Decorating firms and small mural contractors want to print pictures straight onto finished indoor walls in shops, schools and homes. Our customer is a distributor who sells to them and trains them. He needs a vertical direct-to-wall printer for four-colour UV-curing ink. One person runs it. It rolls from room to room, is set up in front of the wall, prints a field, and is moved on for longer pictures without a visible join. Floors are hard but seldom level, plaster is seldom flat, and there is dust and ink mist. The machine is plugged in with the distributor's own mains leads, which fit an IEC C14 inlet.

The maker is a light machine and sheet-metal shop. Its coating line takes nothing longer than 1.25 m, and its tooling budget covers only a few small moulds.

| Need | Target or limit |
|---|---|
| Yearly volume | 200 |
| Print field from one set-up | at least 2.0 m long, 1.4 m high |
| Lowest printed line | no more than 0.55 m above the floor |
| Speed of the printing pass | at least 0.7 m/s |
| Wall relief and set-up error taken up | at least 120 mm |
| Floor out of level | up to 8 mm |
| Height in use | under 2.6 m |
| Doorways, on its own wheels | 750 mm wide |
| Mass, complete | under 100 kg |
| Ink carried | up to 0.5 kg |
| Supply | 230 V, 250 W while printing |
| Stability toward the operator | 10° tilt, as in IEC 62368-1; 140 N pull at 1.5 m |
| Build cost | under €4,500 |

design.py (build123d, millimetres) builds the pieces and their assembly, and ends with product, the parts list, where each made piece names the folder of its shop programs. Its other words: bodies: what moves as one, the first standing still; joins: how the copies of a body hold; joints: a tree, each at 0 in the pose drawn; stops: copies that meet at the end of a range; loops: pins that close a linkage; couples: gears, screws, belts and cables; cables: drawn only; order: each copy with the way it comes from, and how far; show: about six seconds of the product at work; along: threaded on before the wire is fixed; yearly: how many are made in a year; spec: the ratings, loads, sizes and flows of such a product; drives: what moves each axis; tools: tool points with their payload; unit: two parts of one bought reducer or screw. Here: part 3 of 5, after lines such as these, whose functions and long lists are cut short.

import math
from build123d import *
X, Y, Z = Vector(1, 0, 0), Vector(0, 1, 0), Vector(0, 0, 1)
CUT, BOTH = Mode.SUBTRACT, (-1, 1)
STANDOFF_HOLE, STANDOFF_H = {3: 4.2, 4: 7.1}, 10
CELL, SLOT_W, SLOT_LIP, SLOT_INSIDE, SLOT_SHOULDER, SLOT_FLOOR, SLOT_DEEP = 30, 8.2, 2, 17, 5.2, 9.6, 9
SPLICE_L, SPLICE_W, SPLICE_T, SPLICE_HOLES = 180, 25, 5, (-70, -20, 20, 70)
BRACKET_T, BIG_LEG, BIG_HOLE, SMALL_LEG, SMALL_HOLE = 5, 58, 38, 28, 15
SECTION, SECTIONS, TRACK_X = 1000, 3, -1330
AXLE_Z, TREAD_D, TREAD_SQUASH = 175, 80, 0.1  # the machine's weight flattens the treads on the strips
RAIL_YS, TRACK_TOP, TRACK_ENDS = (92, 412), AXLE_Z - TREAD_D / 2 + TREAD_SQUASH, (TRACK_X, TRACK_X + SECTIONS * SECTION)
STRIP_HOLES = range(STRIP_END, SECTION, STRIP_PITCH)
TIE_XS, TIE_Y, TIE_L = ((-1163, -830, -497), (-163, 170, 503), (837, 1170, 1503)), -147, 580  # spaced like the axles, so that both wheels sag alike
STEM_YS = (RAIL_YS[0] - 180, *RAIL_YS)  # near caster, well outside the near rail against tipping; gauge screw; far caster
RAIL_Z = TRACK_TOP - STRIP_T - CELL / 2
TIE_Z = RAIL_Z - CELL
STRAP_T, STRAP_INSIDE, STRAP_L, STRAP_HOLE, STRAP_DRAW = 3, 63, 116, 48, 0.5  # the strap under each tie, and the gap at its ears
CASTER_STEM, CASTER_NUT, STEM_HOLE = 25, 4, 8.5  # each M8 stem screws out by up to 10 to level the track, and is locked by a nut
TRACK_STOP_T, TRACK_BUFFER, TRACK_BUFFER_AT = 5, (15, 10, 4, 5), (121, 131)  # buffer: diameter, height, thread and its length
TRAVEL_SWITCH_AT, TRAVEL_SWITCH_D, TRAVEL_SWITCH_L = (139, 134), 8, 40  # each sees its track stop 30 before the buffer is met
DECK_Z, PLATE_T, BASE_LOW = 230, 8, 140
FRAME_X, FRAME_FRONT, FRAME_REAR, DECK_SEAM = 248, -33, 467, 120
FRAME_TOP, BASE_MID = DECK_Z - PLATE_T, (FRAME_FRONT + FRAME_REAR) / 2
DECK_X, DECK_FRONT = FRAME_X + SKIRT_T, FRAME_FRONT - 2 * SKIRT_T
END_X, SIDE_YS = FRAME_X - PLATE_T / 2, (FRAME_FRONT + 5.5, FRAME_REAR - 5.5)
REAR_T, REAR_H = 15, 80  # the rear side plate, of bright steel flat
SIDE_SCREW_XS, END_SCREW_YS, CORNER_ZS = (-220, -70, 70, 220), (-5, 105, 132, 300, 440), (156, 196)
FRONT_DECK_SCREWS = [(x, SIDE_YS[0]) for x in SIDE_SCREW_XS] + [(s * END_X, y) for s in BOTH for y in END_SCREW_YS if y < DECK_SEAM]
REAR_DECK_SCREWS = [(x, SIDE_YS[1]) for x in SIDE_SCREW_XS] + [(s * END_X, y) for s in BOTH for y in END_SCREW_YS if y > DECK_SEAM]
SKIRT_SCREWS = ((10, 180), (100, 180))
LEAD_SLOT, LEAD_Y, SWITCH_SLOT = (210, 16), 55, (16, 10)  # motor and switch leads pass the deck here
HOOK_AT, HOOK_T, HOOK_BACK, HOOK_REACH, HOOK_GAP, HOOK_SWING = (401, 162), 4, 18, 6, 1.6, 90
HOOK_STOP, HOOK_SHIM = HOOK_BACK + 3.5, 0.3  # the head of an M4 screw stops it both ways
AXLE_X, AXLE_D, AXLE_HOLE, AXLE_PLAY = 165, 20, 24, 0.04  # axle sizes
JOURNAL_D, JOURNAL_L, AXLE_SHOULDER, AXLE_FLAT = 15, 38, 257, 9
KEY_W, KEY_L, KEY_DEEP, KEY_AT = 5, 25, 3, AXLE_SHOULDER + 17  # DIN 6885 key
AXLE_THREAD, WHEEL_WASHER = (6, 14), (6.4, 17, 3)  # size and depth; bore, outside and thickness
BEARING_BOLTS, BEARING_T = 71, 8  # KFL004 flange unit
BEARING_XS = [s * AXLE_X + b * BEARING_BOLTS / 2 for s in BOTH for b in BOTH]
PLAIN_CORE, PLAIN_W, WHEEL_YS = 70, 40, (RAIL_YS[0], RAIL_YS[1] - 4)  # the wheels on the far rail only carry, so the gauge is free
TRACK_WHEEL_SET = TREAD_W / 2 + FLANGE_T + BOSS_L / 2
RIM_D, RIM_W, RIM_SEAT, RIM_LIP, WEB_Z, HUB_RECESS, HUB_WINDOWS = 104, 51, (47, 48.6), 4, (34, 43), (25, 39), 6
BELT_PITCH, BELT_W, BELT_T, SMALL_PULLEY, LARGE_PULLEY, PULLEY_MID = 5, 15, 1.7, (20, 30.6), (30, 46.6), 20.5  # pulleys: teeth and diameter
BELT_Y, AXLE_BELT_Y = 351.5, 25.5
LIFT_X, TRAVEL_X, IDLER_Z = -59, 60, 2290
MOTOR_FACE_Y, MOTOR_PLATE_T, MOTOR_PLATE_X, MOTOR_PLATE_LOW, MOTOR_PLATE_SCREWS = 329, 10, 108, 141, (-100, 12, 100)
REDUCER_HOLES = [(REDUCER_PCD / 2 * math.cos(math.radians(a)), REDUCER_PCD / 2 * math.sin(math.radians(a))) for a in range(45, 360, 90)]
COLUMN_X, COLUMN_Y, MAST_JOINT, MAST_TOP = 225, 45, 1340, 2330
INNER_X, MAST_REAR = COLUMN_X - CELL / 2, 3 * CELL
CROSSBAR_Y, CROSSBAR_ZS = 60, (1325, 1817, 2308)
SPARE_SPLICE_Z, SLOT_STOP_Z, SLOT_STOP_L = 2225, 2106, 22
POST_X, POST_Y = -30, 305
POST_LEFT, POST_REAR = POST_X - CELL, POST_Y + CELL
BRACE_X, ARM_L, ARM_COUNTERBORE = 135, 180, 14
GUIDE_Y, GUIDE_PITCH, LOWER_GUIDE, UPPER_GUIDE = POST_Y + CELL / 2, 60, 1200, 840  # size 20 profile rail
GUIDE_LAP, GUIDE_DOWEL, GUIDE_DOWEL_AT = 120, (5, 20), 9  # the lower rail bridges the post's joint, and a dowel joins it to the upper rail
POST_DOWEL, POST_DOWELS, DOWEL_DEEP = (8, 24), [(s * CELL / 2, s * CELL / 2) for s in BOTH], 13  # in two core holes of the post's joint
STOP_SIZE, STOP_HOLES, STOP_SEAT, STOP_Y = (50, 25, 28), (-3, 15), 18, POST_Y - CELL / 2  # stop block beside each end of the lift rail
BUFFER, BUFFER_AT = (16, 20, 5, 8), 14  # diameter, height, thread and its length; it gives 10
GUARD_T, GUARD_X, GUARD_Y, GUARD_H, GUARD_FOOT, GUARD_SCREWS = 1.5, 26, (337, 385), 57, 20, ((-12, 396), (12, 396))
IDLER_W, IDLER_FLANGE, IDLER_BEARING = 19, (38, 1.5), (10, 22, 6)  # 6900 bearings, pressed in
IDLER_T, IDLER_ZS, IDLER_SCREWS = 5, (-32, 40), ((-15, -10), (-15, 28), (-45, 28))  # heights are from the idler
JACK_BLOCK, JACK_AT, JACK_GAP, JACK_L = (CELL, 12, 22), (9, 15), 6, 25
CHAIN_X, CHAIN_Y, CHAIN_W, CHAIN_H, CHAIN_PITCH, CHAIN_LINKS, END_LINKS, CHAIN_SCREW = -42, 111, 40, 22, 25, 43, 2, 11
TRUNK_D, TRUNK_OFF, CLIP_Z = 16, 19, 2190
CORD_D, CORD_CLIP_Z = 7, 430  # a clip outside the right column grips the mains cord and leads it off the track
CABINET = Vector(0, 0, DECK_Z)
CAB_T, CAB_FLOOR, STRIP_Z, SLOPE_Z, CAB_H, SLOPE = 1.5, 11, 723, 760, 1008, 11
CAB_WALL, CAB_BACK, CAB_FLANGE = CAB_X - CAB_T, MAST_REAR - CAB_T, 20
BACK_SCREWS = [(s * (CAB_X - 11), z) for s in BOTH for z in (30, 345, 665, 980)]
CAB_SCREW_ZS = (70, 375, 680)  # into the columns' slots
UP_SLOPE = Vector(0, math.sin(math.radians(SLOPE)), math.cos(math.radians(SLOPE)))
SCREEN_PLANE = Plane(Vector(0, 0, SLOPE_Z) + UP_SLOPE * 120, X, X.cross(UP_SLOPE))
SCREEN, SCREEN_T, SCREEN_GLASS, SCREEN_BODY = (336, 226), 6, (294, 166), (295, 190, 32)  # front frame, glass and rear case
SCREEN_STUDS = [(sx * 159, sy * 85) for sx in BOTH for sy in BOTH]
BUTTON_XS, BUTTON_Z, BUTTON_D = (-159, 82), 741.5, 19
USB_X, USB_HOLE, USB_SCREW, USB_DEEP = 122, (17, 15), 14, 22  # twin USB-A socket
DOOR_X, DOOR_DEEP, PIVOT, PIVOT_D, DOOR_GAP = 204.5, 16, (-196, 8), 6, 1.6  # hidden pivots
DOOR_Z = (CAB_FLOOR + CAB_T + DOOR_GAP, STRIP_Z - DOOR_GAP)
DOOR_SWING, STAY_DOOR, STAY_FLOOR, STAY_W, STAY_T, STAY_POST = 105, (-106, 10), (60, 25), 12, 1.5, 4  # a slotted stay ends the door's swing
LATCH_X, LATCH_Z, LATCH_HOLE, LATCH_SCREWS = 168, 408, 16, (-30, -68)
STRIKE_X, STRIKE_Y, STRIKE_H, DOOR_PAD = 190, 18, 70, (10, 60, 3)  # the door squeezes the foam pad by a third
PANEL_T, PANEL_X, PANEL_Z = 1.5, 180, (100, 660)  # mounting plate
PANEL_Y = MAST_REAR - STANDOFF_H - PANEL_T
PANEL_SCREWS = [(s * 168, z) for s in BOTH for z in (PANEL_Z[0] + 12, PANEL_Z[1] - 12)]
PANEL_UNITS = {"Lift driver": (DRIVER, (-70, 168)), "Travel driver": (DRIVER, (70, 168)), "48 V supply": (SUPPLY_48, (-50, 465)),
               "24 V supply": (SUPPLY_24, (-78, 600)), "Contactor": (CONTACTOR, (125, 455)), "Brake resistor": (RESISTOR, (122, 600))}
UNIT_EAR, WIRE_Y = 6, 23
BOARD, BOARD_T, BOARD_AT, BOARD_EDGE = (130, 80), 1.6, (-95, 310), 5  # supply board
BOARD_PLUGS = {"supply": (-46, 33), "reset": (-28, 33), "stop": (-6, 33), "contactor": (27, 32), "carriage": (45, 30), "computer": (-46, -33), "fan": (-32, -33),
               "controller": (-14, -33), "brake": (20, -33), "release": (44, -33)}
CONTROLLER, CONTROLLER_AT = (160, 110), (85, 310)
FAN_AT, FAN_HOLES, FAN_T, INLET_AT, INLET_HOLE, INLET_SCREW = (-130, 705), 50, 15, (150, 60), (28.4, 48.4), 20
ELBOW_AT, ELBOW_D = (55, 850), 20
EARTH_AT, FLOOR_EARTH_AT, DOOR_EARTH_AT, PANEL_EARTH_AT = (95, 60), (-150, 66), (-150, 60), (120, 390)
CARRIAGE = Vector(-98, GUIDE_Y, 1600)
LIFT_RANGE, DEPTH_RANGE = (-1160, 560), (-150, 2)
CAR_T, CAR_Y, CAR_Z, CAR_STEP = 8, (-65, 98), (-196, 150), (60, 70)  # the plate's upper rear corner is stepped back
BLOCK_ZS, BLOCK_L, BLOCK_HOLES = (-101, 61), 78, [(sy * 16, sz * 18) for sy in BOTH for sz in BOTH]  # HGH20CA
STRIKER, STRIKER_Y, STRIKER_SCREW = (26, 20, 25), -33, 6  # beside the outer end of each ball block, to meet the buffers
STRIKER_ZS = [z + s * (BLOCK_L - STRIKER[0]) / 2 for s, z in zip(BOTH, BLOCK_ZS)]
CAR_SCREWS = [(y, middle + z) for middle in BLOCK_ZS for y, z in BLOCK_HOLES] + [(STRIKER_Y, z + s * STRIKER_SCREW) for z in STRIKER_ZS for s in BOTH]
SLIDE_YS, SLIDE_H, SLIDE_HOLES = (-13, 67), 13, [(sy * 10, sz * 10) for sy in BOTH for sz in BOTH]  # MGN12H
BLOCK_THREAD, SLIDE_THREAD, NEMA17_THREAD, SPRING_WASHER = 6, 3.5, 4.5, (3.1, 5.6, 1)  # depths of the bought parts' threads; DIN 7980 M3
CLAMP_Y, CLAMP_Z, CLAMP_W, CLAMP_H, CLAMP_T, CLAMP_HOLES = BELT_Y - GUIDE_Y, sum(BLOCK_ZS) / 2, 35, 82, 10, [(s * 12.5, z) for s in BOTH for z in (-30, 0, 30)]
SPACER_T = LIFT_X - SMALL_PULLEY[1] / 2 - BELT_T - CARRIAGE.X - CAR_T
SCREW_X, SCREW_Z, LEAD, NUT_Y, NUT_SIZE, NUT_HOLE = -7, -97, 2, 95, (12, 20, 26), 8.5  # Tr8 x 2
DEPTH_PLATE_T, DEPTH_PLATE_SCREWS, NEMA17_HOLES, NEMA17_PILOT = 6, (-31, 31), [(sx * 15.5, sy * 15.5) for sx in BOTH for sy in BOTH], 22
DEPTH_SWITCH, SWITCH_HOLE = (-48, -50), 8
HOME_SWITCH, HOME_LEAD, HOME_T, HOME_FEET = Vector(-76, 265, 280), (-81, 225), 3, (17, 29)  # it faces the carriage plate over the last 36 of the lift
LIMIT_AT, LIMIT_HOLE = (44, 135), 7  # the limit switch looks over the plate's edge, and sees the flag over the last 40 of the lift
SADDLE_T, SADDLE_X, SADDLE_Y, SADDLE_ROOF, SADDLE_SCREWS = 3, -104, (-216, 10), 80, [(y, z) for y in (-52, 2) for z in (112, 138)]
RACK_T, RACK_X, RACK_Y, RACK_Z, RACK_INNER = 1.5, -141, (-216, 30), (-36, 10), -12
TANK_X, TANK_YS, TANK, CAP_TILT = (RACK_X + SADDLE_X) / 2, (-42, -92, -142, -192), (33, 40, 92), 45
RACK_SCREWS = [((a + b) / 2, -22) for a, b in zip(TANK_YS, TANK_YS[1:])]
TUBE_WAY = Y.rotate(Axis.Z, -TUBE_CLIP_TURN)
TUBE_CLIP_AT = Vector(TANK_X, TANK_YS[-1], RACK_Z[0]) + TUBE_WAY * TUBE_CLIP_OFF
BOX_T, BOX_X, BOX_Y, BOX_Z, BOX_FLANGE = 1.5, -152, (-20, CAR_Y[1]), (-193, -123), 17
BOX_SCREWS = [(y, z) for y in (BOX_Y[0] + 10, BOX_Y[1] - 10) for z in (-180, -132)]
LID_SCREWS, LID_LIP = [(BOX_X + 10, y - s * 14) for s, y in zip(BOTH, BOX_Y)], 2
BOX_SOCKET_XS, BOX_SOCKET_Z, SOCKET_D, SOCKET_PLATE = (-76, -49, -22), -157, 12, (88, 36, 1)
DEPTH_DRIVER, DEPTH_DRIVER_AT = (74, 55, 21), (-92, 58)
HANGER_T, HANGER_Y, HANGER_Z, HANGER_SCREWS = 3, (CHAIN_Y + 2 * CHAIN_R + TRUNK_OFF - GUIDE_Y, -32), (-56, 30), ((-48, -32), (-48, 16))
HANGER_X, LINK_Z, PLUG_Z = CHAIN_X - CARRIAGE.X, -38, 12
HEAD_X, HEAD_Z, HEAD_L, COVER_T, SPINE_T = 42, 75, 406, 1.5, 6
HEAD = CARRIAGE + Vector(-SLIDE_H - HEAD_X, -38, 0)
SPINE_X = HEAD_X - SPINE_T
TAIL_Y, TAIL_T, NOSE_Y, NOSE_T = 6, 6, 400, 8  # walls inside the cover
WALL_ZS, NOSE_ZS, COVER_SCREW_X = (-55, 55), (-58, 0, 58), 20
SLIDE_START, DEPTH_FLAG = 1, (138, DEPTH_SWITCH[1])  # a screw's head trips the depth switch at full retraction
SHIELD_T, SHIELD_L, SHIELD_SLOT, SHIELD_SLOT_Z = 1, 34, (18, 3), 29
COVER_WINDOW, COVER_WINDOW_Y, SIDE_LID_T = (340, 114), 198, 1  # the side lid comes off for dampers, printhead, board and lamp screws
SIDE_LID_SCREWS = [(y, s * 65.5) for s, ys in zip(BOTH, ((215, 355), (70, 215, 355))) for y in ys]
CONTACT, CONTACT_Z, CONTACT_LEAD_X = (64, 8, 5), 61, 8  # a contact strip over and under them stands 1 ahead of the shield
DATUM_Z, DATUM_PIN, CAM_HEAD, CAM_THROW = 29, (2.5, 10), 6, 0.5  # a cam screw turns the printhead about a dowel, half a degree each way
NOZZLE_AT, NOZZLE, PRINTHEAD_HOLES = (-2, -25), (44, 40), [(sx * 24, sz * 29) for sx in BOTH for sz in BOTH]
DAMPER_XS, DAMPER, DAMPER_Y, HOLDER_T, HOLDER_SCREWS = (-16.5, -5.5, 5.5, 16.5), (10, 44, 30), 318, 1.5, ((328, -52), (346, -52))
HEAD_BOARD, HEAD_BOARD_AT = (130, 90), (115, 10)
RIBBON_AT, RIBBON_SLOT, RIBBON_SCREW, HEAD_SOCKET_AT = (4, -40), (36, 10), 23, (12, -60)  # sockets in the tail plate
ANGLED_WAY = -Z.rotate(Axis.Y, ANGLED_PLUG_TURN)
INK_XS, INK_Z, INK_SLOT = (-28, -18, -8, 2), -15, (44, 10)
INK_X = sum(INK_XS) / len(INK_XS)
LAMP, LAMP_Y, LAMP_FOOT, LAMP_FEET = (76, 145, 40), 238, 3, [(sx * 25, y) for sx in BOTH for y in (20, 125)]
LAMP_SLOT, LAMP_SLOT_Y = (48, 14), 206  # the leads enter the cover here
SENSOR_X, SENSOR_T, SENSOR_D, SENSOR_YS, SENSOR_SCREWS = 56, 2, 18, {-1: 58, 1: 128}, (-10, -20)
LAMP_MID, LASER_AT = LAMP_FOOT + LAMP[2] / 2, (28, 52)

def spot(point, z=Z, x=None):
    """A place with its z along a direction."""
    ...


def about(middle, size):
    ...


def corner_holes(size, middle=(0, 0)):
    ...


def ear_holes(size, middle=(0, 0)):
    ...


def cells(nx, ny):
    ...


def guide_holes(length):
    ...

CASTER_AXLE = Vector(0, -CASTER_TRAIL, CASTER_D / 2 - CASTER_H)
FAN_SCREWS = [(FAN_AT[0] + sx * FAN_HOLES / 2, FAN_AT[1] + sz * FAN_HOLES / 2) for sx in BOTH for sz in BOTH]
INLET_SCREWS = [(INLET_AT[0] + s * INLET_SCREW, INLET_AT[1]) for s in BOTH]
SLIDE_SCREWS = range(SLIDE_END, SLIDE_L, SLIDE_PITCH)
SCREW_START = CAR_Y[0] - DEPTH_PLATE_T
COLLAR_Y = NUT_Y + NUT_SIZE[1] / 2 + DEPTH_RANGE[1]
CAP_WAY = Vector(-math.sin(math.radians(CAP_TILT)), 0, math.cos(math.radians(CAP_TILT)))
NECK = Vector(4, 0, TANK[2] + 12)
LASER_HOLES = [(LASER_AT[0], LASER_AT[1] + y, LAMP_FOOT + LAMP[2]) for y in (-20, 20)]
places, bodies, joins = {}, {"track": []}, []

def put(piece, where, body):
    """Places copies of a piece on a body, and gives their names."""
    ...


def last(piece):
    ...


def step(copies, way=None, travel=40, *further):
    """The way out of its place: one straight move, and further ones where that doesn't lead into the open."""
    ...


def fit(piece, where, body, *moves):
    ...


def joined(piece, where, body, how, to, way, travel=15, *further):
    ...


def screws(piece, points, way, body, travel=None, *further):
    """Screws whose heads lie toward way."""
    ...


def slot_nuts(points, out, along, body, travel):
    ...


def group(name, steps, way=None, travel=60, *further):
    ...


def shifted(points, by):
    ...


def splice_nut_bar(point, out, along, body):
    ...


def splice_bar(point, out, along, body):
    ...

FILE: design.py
def build_tie(x):
    under = TIE_Z - CELL / 2
    stems, bolts = ([Vector(x + s * CELL / 2, y, under) for y in ys] for s, ys in zip(BOTH, (STEM_YS, RAIL_YS)))
    steps = fit("Track tie", spot((x, TIE_Y, TIE_Z), Y, Z), "track") + slot_nuts(bolts, -Z, Y, "track", TIE_L)
    steps += fit("Caster slot nut", [spot(p, -Z, Y) for p in stems], "track", Y, TIE_L)
    steps += fit("Tie strap", [Pos(x, y, under + CELL) for y in RAIL_YS], "track", -Z) + screws("Button screw M6x10", shifted(bolts, -Z * STRAP_T), -Z, "track")
    near, gauge, far = shifted(stems, -Z * STRAP_T)
    steps += screws("Button screw M8x20", [gauge], -Z, "track") + fit("Caster plate", Pos(near), "track", -Z)
    for seat in (near, far):
        wheel = spot(seat + CASTER_AXLE, X)
        caster = step(put("Caster fork", Pos(seat), "track") + put("Caster wheel", wheel, "track") + put("Caster tyre", wheel, "track"))
        steps += group(f"caster {len(places['Caster fork'])}", caster + fit("Caster nut", spot(seat, -Z), "track", Z, CASTER_STEM), -Z, CASTER_STEM)
    return steps


def strap_ears(k, y):
    return [Vector(x + s * STRAP_HOLE, y, RAIL_Z - CELL / 2) for x in TIE_XS[k] for s in BOTH]


def build_track_stops():
    steps = []
    for s, end in zip(BOTH, TRACK_ENDS):
        stop = fit("Track stop", Pos(end + s * TRACK_STOP_T / 2, 0, 0), "track") + fit("Track buffer", spot((end, *TRACK_BUFFER_AT), -s * X), "track", -s * X, 10)
        steps += group(last("Track stop").lower(), stop, s * X, 20) + screws("Button screw M8x20", [(end + s * TRACK_STOP_T, RAIL_YS[0], RAIL_Z)], s * X, "track")
    return steps


def build_track_rail(k, y):
    start, top = TRACK_X + k * SECTION, RAIL_Z + CELL / 2
    steps = fit("Track rail", spot((start, y, RAIL_Z), X, Y), "track") + slot_nuts(strap_ears(k, y), -Z, X, "track", SECTION)
    steps += fit("Strip nut bar", spot((start, y, top - SLOT_LIP), -Z, X), "track", X, SECTION) + fit("Running strip", Pos(start, y, top), "track", Z, 10)
    return steps + screws("Countersunk screw M4x12", [(start + x, y, TRACK_TOP) for x in STRIP_HOLES], Z, "track")


def build_track():
    steps = []
    for k in range(SECTIONS):
        section = group(f"near rail {k + 1}", build_track_rail(k, RAIL_YS[0]))
        for n, x in enumerate(TIE_XS[k]):
            section += group(f"tie {3 * k + n + 1}", build_tie(x), -Z)
        section += screws("Button screw M6x10", shifted(strap_ears(k, RAIL_YS[0]), -Z * (STRAP_DRAW + STRAP_T)), -Z, "track")
        section += group(f"far rail {k + 1}", build_track_rail(k, RAIL_YS[1]), Z)
        section += screws("Button screw M6x10", shifted(strap_ears(k, RAIL_YS[1]), -Z * (STRAP_DRAW + STRAP_T)), -Z, "track")
        splices = [((TRACK_X + k * SECTION, y + s * CELL / 2, RAIL_Z), Y * s, X, "track") for s, y in zip(BOTH, RAIL_YS) if k]
        steps += [s for splice in splices for s in splice_nut_bar(*splice)]
        steps += group(f"track section {k + 1}", section, X if k else None, SPLICE_L)
        steps += [s for splice in splices for s in splice_bar(*splice)]
    return steps


BEARING_YS = (SIDE_YS[0] + PLATE_T / 2, SIDE_YS[1] - REAR_T / 2)


def track_wheel(place, body, way, travel):
    steps = fit("Track wheel", place, body) + joined("Track tread", place, body, "overmould", last("Track wheel"), way, 50)
    return group(last("Track wheel").lower(), steps, way, travel)


def build_axle(x, body, belt_ys):
    on = lambda y, way=Y: spot((x, y, AXLE_Z), way, -Z)
    steps = fit("Axle", on(BASE_MID), body)
    for y in belt_ys:
        if y < RAIL_YS[0]:
            steps += track_wheel(on(WHEEL_YS[0]), body, -Y, 220)
        steps += fit("Axle pulley", on(y - PULLEY_MID), body, -Y if y < BASE_MID else Y, 200)
        steps += screws("Set screw M5x8", [(x, y - PULLEY_MID + 5, AXLE_Z - AXLE_FLAT - 8)], -Z, body)
    steps += step(put("Plain wheel", on(WHEEL_YS[1], -Y), body) + put("Plain tread", on(WHEEL_YS[1], -Y), body), Y, 150)
    steps += screws("Set screw M6x8", [(x, y - s * TRACK_WHEEL_SET, AXLE_Z - AXLE_FLAT - 8) for s, y in zip(BOTH, WHEEL_YS)], -Z, body)
    for s, y in zip(BOTH, BEARING_YS):
        steps += step(put("Bearing housing", spot((x, y, AXLE_Z), -s * Y, X), "base") + put("Bearing insert", on(y, -s * Y), body), s * Y, 90)
        steps += screws("Set screw M4x5", [(x, y - s * 21, AXLE_Z - AXLE_FLAT - 5)], -Z, body)
    return steps


def bearing_screws(s):
    seats = [Vector(x, BEARING_YS[s > 0], AXLE_Z) for x in BEARING_XS]
    length, t = (30, REAR_T) if s > 0 else (25, PLATE_T)
    return (screws(f"Countersunk screw M8x{length}", shifted(seats, s * Y * t), s * Y, "base")
            + fit("Nut M8", [spot(p - s * Y * BEARING_T, -s * Y, Z) for p in seats], "base", -s * Y, 10, -Z * 60))


def build_motor_plate():
    steps = fit("Motor plate", Pos(0, MOTOR_FACE_Y, AXLE_Z), "base")
    for name, x in (("Lift", LIFT_X), ("Travel", TRAVEL_X)):
        face, pulley_body = spot((x, MOTOR_FACE_Y, AXLE_Z), Y, X), f"{name.lower()} pulley"
        turning = spot((x, MOTOR_FACE_Y, AXLE_Z), Y, -Z)
        steps += step(put(f"{name} reducer", face, "base") + put(f"{name} motor", face, "base") + put(f"{name} rotor", face, f"{name.lower()} rotor")
                      + put(f"{name} output shaft", turning, pulley_body), -Y, 50)
        steps += screws("Button screw M5x16", [(x + dx, MOTOR_FACE_Y + MOTOR_PLATE_T, AXLE_Z + dz) for dx, dz in REDUCER_HOLES], Y, "base")
        steps += fit("Motor pulley", spot((x, BELT_Y - PULLEY_MID, AXLE_Z), Y, -Z), pulley_body, Y)
        steps += screws("Set screw M5x6", [(x, BELT_Y, AXLE_Z - 12.99)], -Z, pulley_body)
    return steps


def wound(piece, place):
    """The two endless belts hang on the axles as these go in, and are then led over their pulleys"""
    return [{"put": put(piece, place, "base"), "in_place": "wound"}]


def build_wheel(x, s, body):
    place = spot((x, BASE_MID + s * AXLE_SHOULDER, AXLE_Z), s * Y, -Z)
    seat = place.position + s * Y * HUB_RECESS[1]
    steps = fit("Wheel key", spot(place.position + s * Y * (KEY_AT - AXLE_SHOULDER) - Z * (JOURNAL_D / 2 - KEY_DEEP), -Z, Y), body, -Z, 10)
    wheel = fit("Wheel hub", place, body) + joined("Tyre", place, body, "glue", last("Wheel hub"), -s * Y, 60)
    steps += group(f"wheel {len(places['Tyre'])}", wheel, s * Y, 45)
    return steps + fit("Wheel washer", spot(seat, s * Y), body, s * Y, 15) + screws("Cap screw M6x16", [seat + s * Y * WHEEL_WASHER[2]], s * Y, body)

def corner_screws(s):
    return screws("Countersunk screw M4x16", [(s * FRAME_X, y, z) for y in SIDE_YS for z in CORNER_ZS], s * X, "base")


SIDES = {-1: "left", 1: "right"}
HOOK_PIVOTS = {s: Vector(s * (FRAME_X - PLATE_T), *HOOK_AT) for s in BOTH}


def build_end_plate(s):
    pivot, inward, eye = HOOK_PIVOTS[s], -s * X, Vector(s * FRAME_X, *TRAVEL_SWITCH_AT)
    steps = fit(f"{SIDES[s].capitalize()} end plate", Pos(s * END_X, 0, BASE_LOW), "base") + fit("Hook shim", spot(pivot, inward), "base", inward, 10)
    steps += screws("Cap screw M4x8", [pivot + Vector(0, -HOOK_STOP, HOOK_STOP)], inward, "base")
    steps += fit("Rail hook", Pos(pivot + inward * (HOOK_SHIM + HOOK_T / 2)), f"{SIDES[s]} hook", inward, 10)
    steps += fit("Wave washer", spot(pivot + inward * (HOOK_SHIM + HOOK_T), inward), "base", inward, 10) + fit("Pivot screw", spot(pivot, inward), "base", inward, 15)
    steps += fit("Travel switch", spot(eye, s * X), "base", inward, 20)
    return steps + fit("Switch nut", spot(eye, s * X, Y), "base", s * X, 10) + fit("Switch nut", spot(eye + inward * PLATE_T, inward, Y), "base", inward, TRAVEL_SWITCH_L)


def build_base():
    steps = group("left end", build_end_plate(-1))
    steps += fit("Side plate", Pos(0, SIDE_YS[0], AXLE_Z), "base", X, 20) + fit("Rear side plate", Pos(0, SIDE_YS[1], AXLE_Z) * Rot(0, 0, 180), "base", X, 20) + corner_screws(-1)
    steps += group("right end", build_end_plate(1), X, 50) + corner_screws(1)
    deck = fit("Rear deck", Pos(0, 0, FRAME_TOP), "base") + fit("Lower post", Pos(POST_X, POST_Y, DECK_Z), "base", Z, 20)
    deck += screws("Countersunk screw M8x25", [(POST_X + x, POST_Y + y, FRAME_TOP) for x, y in cells(2, 2)], -Z, "base")
    deck += group("gearmotors", build_motor_plate(), -Z, 20)
    deck += screws("Countersunk screw M5x20", [(x, MOTOR_FACE_Y + MOTOR_PLATE_T / 2, DECK_Z) for x in MOTOR_PLATE_SCREWS], Z, "base")
    steps += group("rear deck", deck, Z, 100) + screws("Countersunk screw M4x16", [(x, y, DECK_Z) for x, y in REAR_DECK_SCREWS], Z, "base")
    steps += fit("Front deck", Pos(0, 0, FRAME_TOP), "base", Z, 20) + screws("Countersunk screw M4x16", [(x, y, DECK_Z) for x, y in FRONT_DECK_SCREWS], Z, "base")
    for s in BOTH:
        steps += fit("Lower column", Pos(s * COLUMN_X, COLUMN_Y, DECK_Z), "base", Z, 20)
        steps += screws("Cap screw M8x25", [(s * COLUMN_X, COLUMN_Y + y, FRAME_TOP) for _, y in cells(1, 3)], -Z, "base")
    steps += group("left axle", build_axle(-AXLE_X, "left axle", [AXLE_BELT_Y]), -Z, 90) + group("right axle", build_axle(AXLE_X, "right axle", [AXLE_BELT_Y, BELT_Y]), -Z, 90)
    steps += wound("Axle belt", spot((-AXLE_X, AXLE_BELT_Y, AXLE_Z), Y, X)) + bearing_screws(-1) + bearing_screws(1) + wound("Travel belt", spot((TRAVEL_X, BELT_Y, AXLE_Z), Y, X))
    steps += fit("Skirt", Pos(0, 0, BASE_LOW), "base", -Y, 170)
    for s in BOTH:
        steps += screws("Button screw M4x8", [(s * DECK_X, y, z) for y, z in SKIRT_SCREWS], s * X, "base")
    for x, body in ((-AXLE_X, "left axle"), (AXLE_X, "right axle")):
        steps += build_wheel(x, -1, body) + build_wheel(x, 1, body)
    steps += joined("Deck grommet", Pos(*HOME_LEAD, FRAME_TOP), "base", "snap", "Rear deck-1", Z)
    foot = Vector(HOME_SWITCH.X, HOME_SWITCH.Y, DECK_Z)
    steps += fit("Switch bracket", Pos(foot), "base", Z, 15) + screws("Button screw M4x8", [foot + Vector(x, 0, HOME_T) for x in HOME_FEET], Z, "base")
    steps += fit("Home switch", spot(HOME_SWITCH, -X, Z), "base", -X, 15)
    return steps + screws("Cap screw M3x12", [HOME_SWITCH + Vector(-6, 0, s * SWITCH_HOLE) for s in BOTH], -X, "base")


def on_back(point, y=MAST_REAR):
    """A point (x, z) of the cabinet, at a depth."""
    return CABINET + Vector(point[0], y, point[1])


def facing(point, y):
    return spot(on_back(point, y), -Y, X)


def build_mounting_plate():
    steps = fit("Mounting plate", Pos(CABINET + Y * PANEL_Y), "base")
    posts = corner_holes(BOARD, BOARD_AT) + corner_holes(CONTROLLER, CONTROLLER_AT)
    steps += joined("Standoff M3", [facing(p, PANEL_Y + PANEL_T) for p in posts], "base", "press", "Mounting plate-1", Y)
    stud = on_back(PANEL_EARTH_AT, PANEL_Y + PANEL_T)
    steps += earth_stud(stud, -Y, "base", "Mounting plate-1") + earth_nut(stud, -Y, "base", PANEL_T)
    for name, (size, middle) in PANEL_UNITS.items():
        steps += joined("Clinch nut M3", [spot(on_back(p, PANEL_Y + PANEL_T), Y) for p in ear_holes(size, middle)], "base", "press", "Mounting plate-1", Y)
        steps += fit(name, facing(middle, PANEL_Y), "base", -Y) + screws("Button screw M3x6", [on_back(p, PANEL_Y - 2) for p in ear_holes(size, middle)], -Y, "base")
    steps += fit("Supply board", facing(BOARD_AT, BOARD_Y), "base", -Y) + fit("Print controller", facing(CONTROLLER_AT, BOARD_Y), "base", -Y)
    return steps + screws("Button screw M3x6", [on_back(p, BOARD_Y - BOARD_T) for p in posts], -Y, "base")


BOARD_Y = PANEL_Y + PANEL_T - STANDOFF_H
LATCH = on_back((LATCH_X, LATCH_Z), 0)
HINGE, FLOOR_EARTH = CABINET + Vector(PIVOT), CABINET + Vector(*FLOOR_EARTH_AT, CAB_FLOOR)
STAY_PIN, STAY_SCREW = (CABINET + Vector(*point, CAB_FLOOR + CAB_T + 2 * DOOR_GAP) for point in (STAY_DOOR, STAY_FLOOR))


def earth_stud(point, way, body, to):
    return joined("Earth stud", spot(point, way), body, "press", to, -way)


def earth_nut(point, way, body, t=CAB_T):
    return fit("Toothed washer", spot(point + way * t, way), body, way, 12) + fit("Nut M4", spot(point + way * (t + 0.5), way), body, way, 12)


def build_door():
    steps = fit("Door", Pos(CABINET), "door") + earth_stud(on_back(DOOR_EARTH_AT, 0), Y, "door", "Door-1") + earth_nut(on_back(DOOR_EARTH_AT, 0), Y, "door")
    steps += joined("Stay post", Pos(CABINET + Vector(*STAY_DOOR, DOOR_Z[0])), "door", "press", "Door-1", -Z)
    steps += step(put("Latch body", spot(LATCH, -Y, X), "door") + put("Latch handle", spot(LATCH, -Y, X), "latch"), -Y, 25)
    return steps + screws("Button screw M4x6", [LATCH + Vector(0, CAB_T, z) for z in LATCH_SCREWS], Y, "door")


def build_stay():
    top, seat = CABINET + Vector(*STAY_DOOR, DOOR_Z[0] + STAY_POST), STAY_SCREW - Z * 2 * DOOR_GAP
    steps = [s for k in (0, 1) for s in fit("Door washer", Pos(seat + Z * k * DOOR_GAP), "base", Z, 12, Y * 100)]
    steps += fit("Door stay", spot(STAY_PIN, Z, STAY_SCREW - STAY_PIN), "door stay", Z, 28, -X * 15, Y * 100) + fit("Pivot screw", Pos(seat), "base", Z, 15, Y * 100)
    return steps + fit("Washer M3", Pos(top), "door", Z, 12, Y * 100) + screws("Button screw M3x4", [top + Z * 0.5], Z, "door", 12, Y * 100)


def build_cabinet():
    """Floor, bezel and strike are TIG welded to the sides; the shell is coated, and then fitted out through its open back."""
    floor = fit("Cabinet floor", Pos(CABINET), "base") + joined("Clinch nut M4", [spot(CABINET + Vector(*p, CAB_FLOOR), -Z) for p in (PIVOT, STAY_FLOOR)], "base", "press", "Cabinet floor-1", -Z)
    floor += earth_stud(FLOOR_EARTH, Z, "base", "Cabinet floor-1")
    bezel = fit("Bezel", Pos(CABINET), "base") + joined("Clinch nut M4", spot(HINGE + Z * (STRIP_Z + CAB_T)), "base", "press", "Bezel-1", Z, 5, -X * 30)
    steps = group("cabinet floor", floor)
    for s, name in zip(BOTH, ("Left cabinet side", "Right cabinet side")):
        side = fit(name, Pos(CABINET), "base") + joined("Clinch nut M4", [facing(p, CAB_BACK - CAB_T) for p in BACK_SCREWS if s * p[0] > 0], "base", "press", last(name), -Y)
        steps += group(name.lower(), side, s * X, 30)
        joins.extend([last(name), other, "weld"] for other in ("Cabinet floor-1", "Bezel-1"))
    steps += joined("Door strike", Pos(CAB_WALL, STRIKE_Y, LATCH.Z), "base", "weld", "Right cabinet side-1", -Y, 40) + group("bezel", bezel, -Y, 100)
    steps += joined("Door pad", spot((DOOR_X - DOOR_PAD[0] / 2 + 1, STRIKE_Y, LATCH.Z), -Y, X), "base", "glue", "Door strike-1", -Y, 30) + earth_nut(FLOOR_EARTH, Z, "base")
    steps += joined("Floor grommet", Pos(CABINET + Vector(0, LEAD_Y, CAB_FLOOR)), "base", "snap", "Cabinet floor-1", -Z)
    for name, x in zip(("Power button", "Stop button"), BUTTON_XS):
        steps += fit(name, facing((x, BUTTON_Z), 0), "base", -Y, 30) + fit("Button nut", spot(on_back((x, BUTTON_Z), CAB_T), Y, X), "base", Y, 100)
    steps += fit("USB socket", facing((USB_X, BUTTON_Z), CAB_T), "base", Y, 100)
    steps += screws("Button screw M3x8", [on_back((USB_X + s * USB_SCREW, BUTTON_Z), 0) for s in BOTH], -Y, "base")
    screen, out = Pos(CABINET) * SCREEN_PLANE.location, SCREEN_PLANE.z_dir
    steps += step(put("Panel computer", screen, "base") + put("Touch screen", screen, "base"), out, 45)
    joins.append(["Touch screen-1", "Panel computer-1", "glue"])
    steps += fit("Nut M4", [spot(CABINET + SCREEN_PLANE.from_local_coords((*stud, -CAB_T)), -out) for stud in SCREEN_STUDS], "base", -out, 100)
    seats = [(HINGE + Z * (CAB_FLOOR + CAB_T), Z), (HINGE + Z * STRIP_Z, -Z)]
    steps += fit("Door washer", spot(*seats[0]), "base", -Y, 20) + group("door", build_door(), -Y, 30)
    for point, way in seats:
        steps += fit("Pivot screw", spot(point, way), "base", way, 12, X * 20, Y * 100)
    cam = LATCH + Y * (STRIKE_Y + CAB_T)
    return steps + build_stay() + fit("Latch cam", spot(cam, -Y, X), "latch", Y, 8, -X * 20, Y * 80) + screws("Button screw M4x8", [cam + Y * 2.5], Y, "latch")


def build_cabinet_back():
    steps = fit("Cabinet back", Pos(CABINET), "base") + joined("Standoff M4", [facing(p, MAST_REAR) for p in PANEL_SCREWS], "base", "press", "Cabinet back-1", Y)
    steps += joined("Clinch nut M3", [facing(p, CAB_BACK) for p in INLET_SCREWS], "base", "press", "Cabinet back-1", -Y)
    steps += earth_stud(on_back(EARTH_AT), -Y, "base", "Cabinet back-1") + earth_nut(on_back(EARTH_AT), -Y, "base")
    steps += fit("Mains inlet", spot(on_back(INLET_AT), Y, -X), "base", Y) + screws("Button screw M3x8", [on_back(p, MAST_REAR + 3) for p in INLET_SCREWS], Y, "base")
    steps += fit("Trunk elbow", spot(on_back(ELBOW_AT), Y, -X), "base", Y, 15) + fit("Elbow nut", facing(ELBOW_AT, CAB_BACK), "base", -Y, 12)
    steps += fit("Fan", facing(FAN_AT, CAB_BACK), "base", -Y, 30) + screws("Button screw M4x20", [on_back(p) for p in FAN_SCREWS], Y, "base")
    steps += fit("Nut M4", [facing(p, CAB_BACK - FAN_T) for p in FAN_SCREWS], "base", -Y, 12)
    return steps + group("mounting plate", build_mounting_plate(), -Y, 30) + screws("Button screw M4x8", [on_back(p, PANEL_Y) for p in PANEL_SCREWS], -Y, "base")


def bracket_seats(z, s):
    """Where a crossbar's bracket is screwed to the bar, and to the column."""
    ys, under = about(CROSSBAR_Y, CELL), z - CELL / 2
    return [Vector(s * (INNER_X - BIG_HOLE), y, under) for y in ys], [Vector(s * INNER_X, y, under - BIG_HOLE) for y in ys]


def build_crossbar(z, rear_nuts=()):
    steps = fit("Crossbar", spot((-INNER_X, CROSSBAR_Y, z), X, -Z), "base")
    seats = [p for s in BOTH for p in bracket_seats(z, s)[0]]
    steps += slot_nuts(seats, -Z, X, "base", 2 * INNER_X) + (slot_nuts([(x, MAST_REAR, z) for x in rear_nuts], Y, X, "base", 2 * INNER_X) if rear_nuts else [])
    steps += fit("Corner bracket", [spot((s * INNER_X, CROSSBAR_Y, z - CELL / 2), -Z, -s * X) for s in BOTH], "base", -Z, 20)
    steps += screws("Cap screw M6x12", shifted(seats, -Z * BRACKET_T), -Z, "base")
    nuts = [st for s in BOTH for st in slot_nuts(bracket_seats(z, s)[1], -s * X, Z, "base", 600)]
    bolts = [st for s in BOTH for st in screws("Cap screw M6x12", shifted(bracket_seats(z, s)[1], -s * X * BRACKET_T), -s * X, "base", 70, -Y * 120)]
    return nuts + group(f"crossbar {CROSSBAR_ZS.index(z) + 1}", steps, -Y, 110) + bolts


def small_bracket(corner, out, along):
    """In a corner whose faces look toward out and along."""
    corner = Vector(corner)
    return (fit("Small bracket", spot(corner, out, along), "base", (out + along).normalized(), 15)
            + screws("Button screw M6x12", [corner + along * SMALL_HOLE + out * BRACKET_T], out, "base", 36, Z * 60)
            + screws("Button screw M6x12", [corner + out * SMALL_HOLE + along * BRACKET_T], along, "base", 36, Z * 60))


GUIDE_JOINT = Vector(POST_LEFT, GUIDE_Y, MAST_JOINT + GUIDE_LAP)


def rail_nut_bar(name, way):
    return fit(f"{name} rail nut bar", spot((POST_LEFT + SLOT_LIP, GUIDE_Y, MAST_JOINT), X, way), "base", Z, LOWER_GUIDE)


def build_lift_rail():
    """Both ends of the rails' joint are screwed to the upper post, on one nut bar."""
    bolts = lambda length, way: screws("Cap screw M5x16", [GUIDE_JOINT - X * 9 + way * z for z in guide_holes(length)], -X, "base")
    steps = fit("Lower lift rail", spot(GUIDE_JOINT, -X, -Z), "base", -X, 20) + bolts(LOWER_GUIDE, -Z)
    steps += joined("Rail dowel", Pos(GUIDE_JOINT - Vector(GUIDE_DOWEL_AT, 0, GUIDE_DOWEL[1] / 2)), "base", "press", "Lower lift rail-1", Z)
    return steps + fit("Upper lift rail", spot(GUIDE_JOINT, -X, Z), "base", Z, 15, -X * 30) + bolts(UPPER_GUIDE, Z)


def rail_stop(s):
    """At the post's foot, where it stands on the deck, or at its top."""
    seat = Vector(POST_LEFT, STOP_Y, CARRIAGE.Z + LIFT_RANGE[s > 0] + STRIKER_ZS[s > 0] + s * (STRIKER[0] / 2 + BUFFER[1]))
    middle = seat + s * Z * STOP_SIZE[0] / 2
    bolts = [middle + s * Z * z for z in STOP_HOLES]
    steps = slot_nuts(bolts, -X, Z, "base", 100 if s > 0 else MAST_JOINT - DECK_Z + 10) + fit("Rail stop", spot(middle, -X, s * Z), "base", -X, 20)
    steps += screws("Cap screw M6x25", shifted(bolts, -X * STOP_SEAT), -X, "base", 37)
    return steps + fit("Rail buffer", spot(seat - X * BUFFER_AT, -s * Z), "base", -s * Z, 10, -X * 40)


def build_mast():
    steps, middle, half = [], CROSSBAR_ZS[1], CELL / 2
    sides = {s: [CABINET + Vector(s * INNER_X, COLUMN_Y, z) for z in CAB_SCREW_ZS] for s in BOTH}
    for s in BOTH:
        steps += slot_nuts(sides[s], -s * X, Z, "base", 1060)
    steps += build_crossbar(CROSSBAR_ZS[0]) + group("cabinet", build_cabinet(), Y, 130)
    for s in BOTH:
        steps += fit("Cabinet shim", [spot(p, -s * X, Y) for p in sides[s]], "base", Y, 60)
        steps += screws("Button screw M6x10", shifted(sides[s], -s * X * (INNER_X - CAB_WALL)), -s * X, "base", 35, Y * 100)
    steps += group("cabinet back", build_cabinet_back(), Y, 70) + screws("Button screw M4x8", [on_back(p) for p in BACK_SCREWS], Y, "base")
    clip = Vector(COLUMN_X + half, COLUMN_Y + CELL, CORD_CLIP_Z)
    steps += slot_nuts([clip], X, Z, "base", MAST_JOINT - DECK_Z) + fit("Cord clip", spot(clip, X, Z), "base", X, 10) + screws("Button screw M6x10", [clip + X * 3], X, "base")
    steps += rail_stop(-1) + rail_nut_bar("Lower", -Z)
    steps += joined("Post dowel", [Pos(POST_X + x, POST_Y + y, MAST_JOINT - POST_DOWEL[1] / 2) for x, y in POST_DOWELS], "base", "press", "Lower post-1", Z)
    splices = [((s * COLUMN_X, y, MAST_JOINT), out, Z, "base") for s in BOTH for y, out in ((0, -Y), (MAST_REAR, Y))]
    splices += [((POST_X + half, POST_Y - CELL, MAST_JOINT), -Y, Z, "base"), ((POST_X + CELL, POST_Y + half, MAST_JOINT), X, Z, "base")]
    steps += [s for splice in splices for s in splice_nut_bar(*splice)]
    steps += fit("Upper column", [Pos(s * COLUMN_X, COLUMN_Y, MAST_JOINT) for s in BOTH], "base", Z, 100) + fit("Upper post", Pos(POST_X, POST_Y, MAST_JOINT), "base", Z, 100)
    sunk = Vector(splices.pop(1)[0])  # the ink rack passes this splice, so it lies wholly in the slot, locked by set screws
    steps += [s for splice in splices for s in splice_bar(*splice)] + screws("Set screw M6x8", [sunk + Vector(0, 8 - SLOT_DEEP, z) for z in SPLICE_HOLES], Y, "base")
    steps += rail_nut_bar("Upper", Z) + build_lift_rail()
    steps += build_crossbar(middle, [BRACE_X + s * (half + SMALL_HOLE) for s in BOTH]) + build_crossbar(CROSSBAR_ZS[2], [CHAIN_X + s * CHAIN_SCREW for s in BOTH])
    brace = fit("Brace", spot((BRACE_X, POST_REAR, middle), -Y, X), "base")
    for s in BOTH:
        brace += slot_nuts([(BRACE_X + s * half, MAST_REAR + SMALL_HOLE, middle)], s * X, -Y, "base", 30)
    brace += fit("Brace arm", spot((BRACE_X + half, POST_REAR + half, middle), -X, Z), "base", Y, 20)
    brace += screws("Cap screw M8x35", [(BRACE_X, POST_REAR + CELL - SLOT_DEEP, middle)], Y, "base")
    brace += slot_nuts([(POST_X + CELL + SMALL_HOLE, POST_REAR, middle)], -Y, -X, "base", 60)
    steps += slot_nuts([(POST_X + CELL, POST_REAR - SMALL_HOLE, middle)], X, Z, "base", 530) + group("brace", brace, Z, 40)
    for s in BOTH:
        steps += small_bracket((BRACE_X + s * half, MAST_REAR, middle), Y, s * X)
    steps += small_bracket((POST_X + CELL, POST_REAR, middle), -Y, X)
    spare, rest = ((COLUMN_X, 0, SPARE_SPLICE_Z), -Y, Z, "base"), Vector(-COLUMN_X, 0, SLOT_STOP_Z)
    steps += splice_nut_bar(*spare) + splice_bar(*spare) + slot_nuts([rest], -Y, Z, "base", 240)
    return steps + fit("Slot stop", spot(rest, -Y, Z), "base", -Y, 10) + screws("Cap screw M6x12", [rest - Y * SPLICE_T], -Y, "base")


def lamp_place(s):
    return Pos(HEAD + Vector(0, LAMP_Y, s * HEAD_Z)) * Rot(0, 0 if s > 0 else 180, 0)


def on_lamp(s, point):
    return (lamp_place(s) * Pos(point)).position


def build_cover():
    steps = fit("Head cover", Pos(HEAD), "head")
    steps += joined("Clinch nut M3", [spot(HEAD + Vector(COVER_T - HEAD_X, y, z), X) for y, z in SIDE_LID_SCREWS], "head", "press", "Head cover-1", X)
    for s in BOTH:
        leaf = SENSOR_YS[s]
        steps += joined("Cover grommet", Pos(HEAD + Vector(0, LAMP_SLOT_Y, s * (HEAD_Z - COVER_T / 2) - COVER_T / 2)), "head", "snap", "Head cover-1", s * Z)
        steps += fit("UV lamp", lamp_place(s), "head", s * Z, 20)
        steps += screws("Button screw M3x8", [on_lamp(s, (x, y, -COVER_T)) for x, y in LAMP_FEET], -s * Z, "head")
        steps += fit("Sensor bracket", lamp_place(s) * Pos(LAMP[0] / 2, leaf, LAMP_MID), "head", s * X, 15)
        steps += screws("Button screw M3x8", [on_lamp(s, (LAMP[0] / 2 + SENSOR_T, leaf + y, LAMP_MID)) for y in SENSOR_SCREWS], s * X, "head")
        steps += fit("Distance sensor", spot(on_lamp(s, (SENSOR_X, leaf, LAMP_MID)), Y, X), "head", Y, 60)
        for y, way in ((0, -Y), (SENSOR_T, Y)):
            steps += fit("Sensor nut", spot(on_lamp(s, (SENSOR_X, leaf + y, LAMP_MID)), way, Z), "head", way, 55)
    steps += fit("Cross laser", lamp_place(1) * Pos(*LASER_AT, LAMP_FOOT + LAMP[2]), "head", Z, 20)
    return steps + screws("Button screw M3x8", [on_lamp(1, p) + Z * 3 for p in LASER_HOLES], Z, "head")


def connector(piece, point, wall, body, across=X):
    """A round socket with its plug, facing away from the wall that is printed."""
    return fit(piece, spot(point, -Y, across), body, -Y, 15) + fit("Connector nut", spot(point + Y * wall, Y, X), body, Y, 12)


PRINTHEAD = HEAD + Vector(NOZZLE_AT[0], NOSE_Y - NOSE_T / 2, NOZZLE_AT[1])
TAIL_FACE = TAIL_Y - TAIL_T / 2


def build_head():
    at = lambda *point: HEAD + Vector(point)
    steps = fit("Head spine", Pos(at(SPINE_X, 0, 0)), "head") + fit("Depth rail", spot(at(HEAD_X, SLIDE_START, 0), X, Y), "head", X, 15)
    steps += screws("Cap screw M3x8", [at(HEAD_X + 3.5, SLIDE_START + y, 0) for y in SLIDE_SCREWS], X, "head") + screws("Button screw M3x6", [at(HEAD_X, *DEPTH_FLAG)], X, "head")
    steps += fit("Head board", spot(at(SPINE_X, *HEAD_BOARD_AT), -X, Y), "head", -X, 20)
    steps += screws("Cap screw M3x16", [at(SPINE_X - 9 - BOARD_T, y, z) for y, z in corner_holes(HEAD_BOARD, HEAD_BOARD_AT)], -X, "head")
    steps += fit("Damper holder", Pos(at(0, DAMPER_Y, 0)), "head", -X, 20) + screws("Button screw M3x6", [at(SPINE_X - HOLDER_T, y, z) for y, z in HOLDER_SCREWS], -X, "head")
    tail = fit("Tail plate", Pos(at(0, TAIL_Y, 0)), "head") + connector("Angled connector", at(HEAD_SOCKET_AT[0], TAIL_FACE, HEAD_SOCKET_AT[1]), TAIL_T, "head", ANGLED_WAY)
    tail += joined("Ink grommet", spot(at(INK_X, TAIL_FACE, INK_Z), Y, X), "head", "snap", "Tail plate-1", -Y)
    tail += fit("Ribbon socket", spot(at(RIBBON_AT[0], TAIL_FACE, RIBBON_AT[1]), -Y, X), "head", -Y, 15)
    tail += screws("Button screw M3x8", [at(RIBBON_AT[0] + s * RIBBON_SCREW, TAIL_FACE - 2, RIBBON_AT[1]) for s in BOTH], -Y, "head")
    nose = fit("Nose plate", Pos(at(0, NOSE_Y, 0)), "head") + joined("Datum pin", spot(PRINTHEAD + Vector(0, -4, DATUM_Z), Y), "head", "press", "Nose plate-1", -Y)
    nose += joined("Contact strip", [spot(at(NOZZLE_AT[0], NOSE_Y + NOSE_T / 2, s * CONTACT_Z), Y, X) for s in BOTH], "head", "glue", "Nose plate-1", Y)
    nose += fit("Cam screw", spot(PRINTHEAD - Z * DATUM_Z, -Y, Z), "head", -Y, 10) + fit("Printhead", Pos(PRINTHEAD), "head", -Y, 20)
    nose += screws("Cap screw M3x12", [PRINTHEAD + Vector(x, -4, z) for x, z in PRINTHEAD_HOLES], -Y, "head")
    nose += joined("Damper", [Pos(at(NOZZLE_AT[0] + x, DAMPER_Y, NOZZLE_AT[1])) for x in DAMPER_XS], "head", "press", "Printhead-1", -Y)
    for name, parts, y in (("tail", tail, TAIL_Y), ("nose", nose, NOSE_Y)):
        steps += group(name, parts, -X, 90) + screws("Countersunk screw M3x12", [at(HEAD_X, y, z) for z in WALL_ZS], X, "head")
    steps += group("head cover", build_cover(), -X, 90) + fit("Head lid", Pos(HEAD), "head", -X, 10)
    steps += screws("Button screw M3x8", [at(-HEAD_X - SIDE_LID_T, y, z) for y, z in SIDE_LID_SCREWS + [(TAIL_Y, WALL_ZS[0])]], -X, "head")
    for s in BOTH:
        steps += screws("Button screw M3x8", [at(-COVER_SCREW_X, y, s * HEAD_Z) for y in (TAIL_Y, NOSE_Y)], s * Z, "head")
    steps += fit("Nose shield", Pos(at(0, HEAD_L, 0)), "head", Y, 40)
    return steps + screws("Bright screw M3x8", [at(-HEAD_X - SHIELD_T, NOSE_Y, z) for z in NOSE_ZS], -X, "head")


INKS = {"Black": "#c9c9c9", "Yellow": "#ecd77a", "Magenta": "#b8467e", "Cyan": "#63aede"}  # the four process inks, and the colours of their caps
CONNECTOR_PINS = {"Round connector": 2, "Motor connector": 4, "Feed connector": 6}  # head's supply, depth motor, feed: no plug fits another's socket
SOCKET_FACE = BOX_Y[0] - SOCKET_PLATE[2]
DEPTH_MOTOR = CARRIAGE + Vector(SCREW_X, SCREW_START, SCREW_Z)

def build_carriage():
    at, car = lambda *point: CARRIAGE + Vector(point), "carriage"
    steps = fit("Carriage plate", Pos(CARRIAGE), car) + fit("Lift block", [spot((POST_LEFT, GUIDE_Y, CARRIAGE.Z + z), -X, Z) for z in BLOCK_ZS], car, X, 20)
    steps += screws("Cap screw M5x8", [at(5.2, y, z) for y, z in CAR_SCREWS if y != STRIKER_Y], -X, car)
    steps += fit("Striker", [spot(at(CAR_T, STRIKER_Y, z), X, Z) for z in STRIKER_ZS], car, X, 20)
    steps += screws("Cap screw M5x12", [at(5.2, y, z) for y, z in CAR_SCREWS if y == STRIKER_Y], -X, car)
    steps += fit("Depth block", [spot(at(-SLIDE_H, y, 0), X, Y) for y in SLIDE_YS], car, -X, 20)
    seats = [at(CAR_T, middle + y, z) for middle in SLIDE_YS for y, z in SLIDE_HOLES]
    steps += fit("Spring washer", [spot(seat, X) for seat in seats], car, X, 10) + screws("Cap screw M3x12", shifted(seats, X * SPRING_WASHER[2]), X, car)
    steps += fit("Depth switch", spot(at(0, *DEPTH_SWITCH), -X, Y), car, -X, 15)
    steps += screws("Cap screw M3x12", [at(-6, DEPTH_SWITCH[0] + s * SWITCH_HOLE, DEPTH_SWITCH[1]) for s in BOTH], -X, car)
    steps += fit("Limit switch", spot(at(0, *LIMIT_AT), -X, -Y), car, -X, 15)
    steps += screws("Cap screw M4x12", [at(-6, LIMIT_AT[0] + s * LIMIT_HOLE, LIMIT_AT[1]) for s in BOTH], -X, car)
    hanger = fit("Chain hanger", Pos(CARRIAGE), car)
    for name, z in (("Chain end", LINK_Z), ("Trunk plug", PLUG_Z)):
        hanger += fit(name, Pos(at(HANGER_X, HANGER_Y[0], z)), car, -Y, 20)
        hanger += screws("Cap screw M4x12", [at(HANGER_X + s * CHAIN_SCREW, HANGER_Y[0] + HANGER_T, z) for s in BOTH], Y, car)
    steps += group("chain hanger", hanger, X, 30) + screws("Cap screw M4x10", [at(CAR_T + HANGER_T, y, z) for y, z in HANGER_SCREWS], X, car)
    box = fit("Junction box", Pos(CARRIAGE), car) + joined("Clinch nut M3", [spot(at(x, y, BOX_Z[1] - BOX_T), -Z) for x, y in LID_SCREWS], car, "press", "Junction box-1", -Z, 5, X * 40, Z * 30)
    steps += group("junction box", box, -X, 20) + screws("Button screw M4x8", [at(-BOX_T, y, z) for y, z in BOX_SCREWS], -X, car, 25, Z * 75, -X * 160)
    steps += fit("Socket plate", spot(at(BOX_SOCKET_XS[1], BOX_Y[0], BOX_SOCKET_Z), -Y, X), car, -Y, 10)
    for piece, x in zip(CONNECTOR_PINS, BOX_SOCKET_XS):
        steps += connector(piece, at(x, SOCKET_FACE, BOX_SOCKET_Z), SOCKET_PLATE[2] + BOX_T, car)
    steps += fit("Depth driver", Pos(at(*DEPTH_DRIVER_AT, BOX_Z[0] + BOX_T)), car, Z, 5, X * 12, Z * 70)
    ears = [at(x, y, BOX_Z[0]) for x, y in ear_holes(DEPTH_DRIVER, DEPTH_DRIVER_AT)]
    steps += screws("Button screw M3x8", ears, -Z, car) + fit("Nut M3", [Pos(ear + Z * (BOX_T + 2)) for ear in ears], car, Z, 30, X * 10, Z * 45)
    steps += fit("Junction lid", Pos(CARRIAGE), car, -X, 160) + screws("Button screw M3x6", [at(x, y, BOX_Z[1] + BOX_T) for x, y in LID_SCREWS], Z, car)
    face = spot(DEPTH_MOTOR, Y, X)
    drive = fit("Depth motor plate", Pos(DEPTH_MOTOR), car) + step(put("Depth motor", face, car) + put("Lead screw", face, "depth screw"), -Y, 200)
    drive += screws("Countersunk screw M3x10", [DEPTH_MOTOR + Vector(x, DEPTH_PLATE_T, z) for x, z in NEMA17_HOLES], Y, car)
    drive += fit("Lead nut", Pos(at(SCREW_X, NUT_Y, SCREW_Z)), "head", Y, 40)
    steps += group("depth drive", drive, -Y, 200) + screws("Cap screw M4x16", [at(CAR_T / 2, SCREW_START, SCREW_Z + z) for z in DEPTH_PLATE_SCREWS], -Y, car)
    steps += group("head", build_head(), Y, 140) + screws("Button screw M4x16", [at(-SLIDE_H - SPINE_T, NUT_Y, SCREW_Z + s * NUT_HOLE) for s in BOTH], -X, "head")
    steps += fit("Stop collar", spot(at(SCREW_X, COLLAR_Y, SCREW_Z), Y, X), "depth screw", Y, 15) + screws("Set screw M3x3", [at(SCREW_X + 7, COLLAR_Y + 4, SCREW_Z)], X, "depth screw")
    rack = fit("Ink rack", Pos(CARRIAGE), car)
    rack += joined("Clinch nut M3", [spot(at(SADDLE_X - RACK_T, y, z), -X) for y, z in RACK_SCREWS], car, "press", "Ink rack-1", -X)
    clip = CARRIAGE + TUBE_CLIP_AT
    rack += fit("Tube clip", spot(clip, -Z, TUBE_WAY), car, -Z, 10) + screws("Button screw M3x8", [clip + Z * RACK_T], Z, car)
    rack += fit("Tank saddle", Pos(CARRIAGE), car, X, 20) + screws("Countersunk screw M3x8", [at(SADDLE_X + SADDLE_T, y, z) for y, z in RACK_SCREWS], X, car)
    steps += group("ink rack", rack, -X, 110) + screws("Cap screw M4x10", [at(-SADDLE_T, y, z) for y, z in SADDLE_SCREWS], -X, car)
    for ink, y in zip(INKS, TANK_YS):
        floor = at(TANK_X, y, RACK_Z[0] + RACK_T)
        steps += fit("Ink tank", Pos(floor), car, Z, 70) + fit("Union nut", spot(floor - Z * RACK_T, -Z), car, -Z, 15)
        steps += fit(f"{ink} cap", spot(floor + NECK + CAP_WAY * 11, CAP_WAY), car, CAP_WAY, 10)
    return steps


def build_lift():
    steps = group("carriage", build_carriage(), Z, 950) + rail_stop(1)
    seat, mid = Vector(LIFT_X, POST_REAR + IDLER_T, IDLER_Z), Vector(LIFT_X, BELT_Y, IDLER_Z)
    wheel = fit("Idler", spot(mid, Y), "idler")
    for s in BOTH:
        rings = spot(mid + s * Y * IDLER_W / 2, -s * Y)
        wheel += step(put("Idler bearing outer ring", rings, "idler") + put("Idler bearing inner ring", rings, "base"), s * Y, 10)
        joins.append([last("Idler bearing outer ring"), "Idler-1", "press"])
    idler = fit("Idler bracket", Pos(0, POST_REAR, IDLER_Z), "base") + fit("Idler pin", spot(seat, Y), "base", Y, 10)
    idler += screws("Countersunk screw M5x12", [seat - Y * IDLER_T], -Y, "base") + group("idler wheel", wheel, Y, 30)
    idler += joined("E-clip", spot(mid + Y * (IDLER_W / 2 + 0.12), Y, Z), "base", "snap", "Idler pin-1", -Z)
    feet = [Vector(x, POST_REAR, IDLER_Z + z) for x, z in IDLER_SCREWS]
    jack = Vector(POST_X + CELL / 2, POST_REAR, IDLER_Z + IDLER_ZS[0] - JACK_GAP - JACK_BLOCK[1] / 2)
    steps += slot_nuts([jack, *feet], Y, Z, "base", 110) + group("idler", idler, Y, 40) + screws("Cap screw M6x12", shifted(feet, Y * IDLER_T), Y, "base")
    steps += fit("Jack block", Pos(jack), "base", Y, 30) + screws("Cap screw M6x30", [jack + Y * JACK_BLOCK[2]], Y, "base")
    steps += screws(f"Cap screw M5x{JACK_L}", [jack + Vector(*JACK_AT, JACK_BLOCK[1] / 2 + JACK_GAP - JACK_L)], -Z, "base")
    clamp = CARRIAGE + Vector(CAR_T, CLAMP_Y, CLAMP_Z)
    steps += fit("Belt spacer", spot(clamp, X, Y), "carriage", X, 6, Y * 90) + wound("Lift belt", spot((LIFT_X, BELT_Y, AXLE_Z), Y, Z))
    steps += fit("Belt clamp", spot(clamp + X * SPACER_T, X, Y), "carriage", X, 4, Y * 80)
    steps += screws("Cap screw M4x30", [clamp + Vector(SPACER_T + CLAMP_T, y, z) for y, z in CLAMP_HOLES], X, "carriage")
    steps += fit("Belt guard", Pos(LIFT_X, BELT_Y, DECK_Z), "base", Y, 60) + screws("Button screw M4x8", [(LIFT_X + x, y, DECK_Z + GUARD_T) for x, y in GUARD_SCREWS], Z, "base")
    steps += fit("Drag chain", Pos(CHAIN_X, CHAIN_Y, CHAIN_TOP), "base", Y, 30)
    steps += screws("Cap screw M6x12", [(CHAIN_X + s * CHAIN_SCREW, MAST_REAR + 5, CROSSBAR_ZS[2]) for s in BOTH], Y, "base")
    steps += joined("Trunk splitter", Pos(CHAIN_X, CHAIN_Y, CHAIN_TOP), "base", "clamp", "Drag chain-1", Z, 70)
    clip = Vector(COLUMN_X, MAST_REAR, CLIP_Z)
    return steps + slot_nuts([clip], Y, Z, "base", 160) + fit("Cable clip", spot(clip, Y, Z), "base", Y, 20) + screws("Cap screw M6x12", [clip + Y * 5], Y, "base")


CHAIN_TOP = CROSSBAR_ZS[2] - CHAIN_PITCH
order = build_track() + group("base", build_base(), -X, FRAME_X - TRACK_X + 20) + build_track_stops() + build_mast() + build_lift()


# ---------------------------------------------------------------- cables and ink tubes

def run(body, d, *corners):
    """Points and directions along straight legs, whose corners are rounded to four diameters where there is room."""
    corners = [Vector(c) for c in corners]
    legs = [b - a for a, b in zip(corners, corners[1:])]
    room = [leg.length / (2 if 0 < k < len(legs) - 1 else 1) - 0.5 for k, leg in enumerate(legs)]
    marks = [(corners[0], legs[0])]
    for k, corner in enumerate(corners[1:-1]):
        before, after = legs[k].normalized(), legs[k + 1].normalized()
        reach = min(max(4 * d * math.tan(math.radians(before.get_angle(after)) / 2), 3 * d), room[k], room[k + 1])
        marks += [(corner - before * reach, before), (corner + after * reach, after)]
    return [[body, [round(v, 2) for v in point], [round(v, 4) for v in way.normalized()]] for point, way in marks + [(corners[-1], legs[-1])]]


def cable(d, *runs, finish="black rubber"):
    return {"d": d, "finish": finish, "through": [mark for marks in runs for mark in marks]}


def terminal(name, x):
    size, middle = PANEL_UNITS[name]
    return on_back((middle[0] + x, middle[1] - size[1] / 2 + 7), PANEL_Y - 16)


def board_plug(name):
    return on_back((BOARD_AT[0] + BOARD_PLUGS[name][0], BOARD_AT[1] + BOARD_PLUGS[name][1]), BOARD_Y - BOARD_T)


def controller_plug(x, s):
    return on_back((CONTROLLER_AT[0] + x, CONTROLLER_AT[1] + s * (CONTROLLER[1] / 2 - 8)), BOARD_Y - 10)


def lifted(point, y=WIRE_Y):
    return Vector(point.X, y, point.Z)


def across(a, b, d):
    """Corners from a terminal out into the wiring plane, along it, and to the front of another."""
    knee = [Vector(a.X, WIRE_Y, b.Z)] if min(abs(a.X - b.X), abs(a.Z - b.Z)) > 8 * d else []
    return [a, lifted(a), *knee, lifted(b)]


def wire(d, a, b, colour):
    return cable(d, run("base", d, *across(a, b, d), b), finish=f"{colour} plastic")


def to_computer(d, a, x, colour):
    socket = CABINET + SCREEN_PLANE.from_local_coords((x, -SCREEN_BODY[1] / 2, -26))
    below = Vector(socket.X, WIRE_Y, DECK_Z + 660)
    return cable(d, run("base", d, *across(a, below, d), socket - UP_SLOPE * 25, socket), finish=f"{colour} plastic")


def through_floor(d, a, x, *rest):
    """From a terminal down through the cabinet's floor and the deck."""
    return cable(d, run("base", d, a, lifted(a), (x, WIRE_Y, DECK_Z + 90), (x, LEAD_Y, DECK_Z + 45), *rest))


def motor_lead(d, driver, dx, x, unit, side):
    plug = Vector(x + side * 13, MOTOR_FACE_Y - unit[0] - unit[2] - 10, AXLE_Z)
    return through_floor(d, terminal(driver, dx), plug.X, (plug.X, LEAD_Y, AXLE_Z), plug)


def on_carriage(d, *corners):
    return run("carriage", d, *shifted(corners, CARRIAGE))


def on_head(d, *corners):
    return run("head", d, *shifted(corners, HEAD))
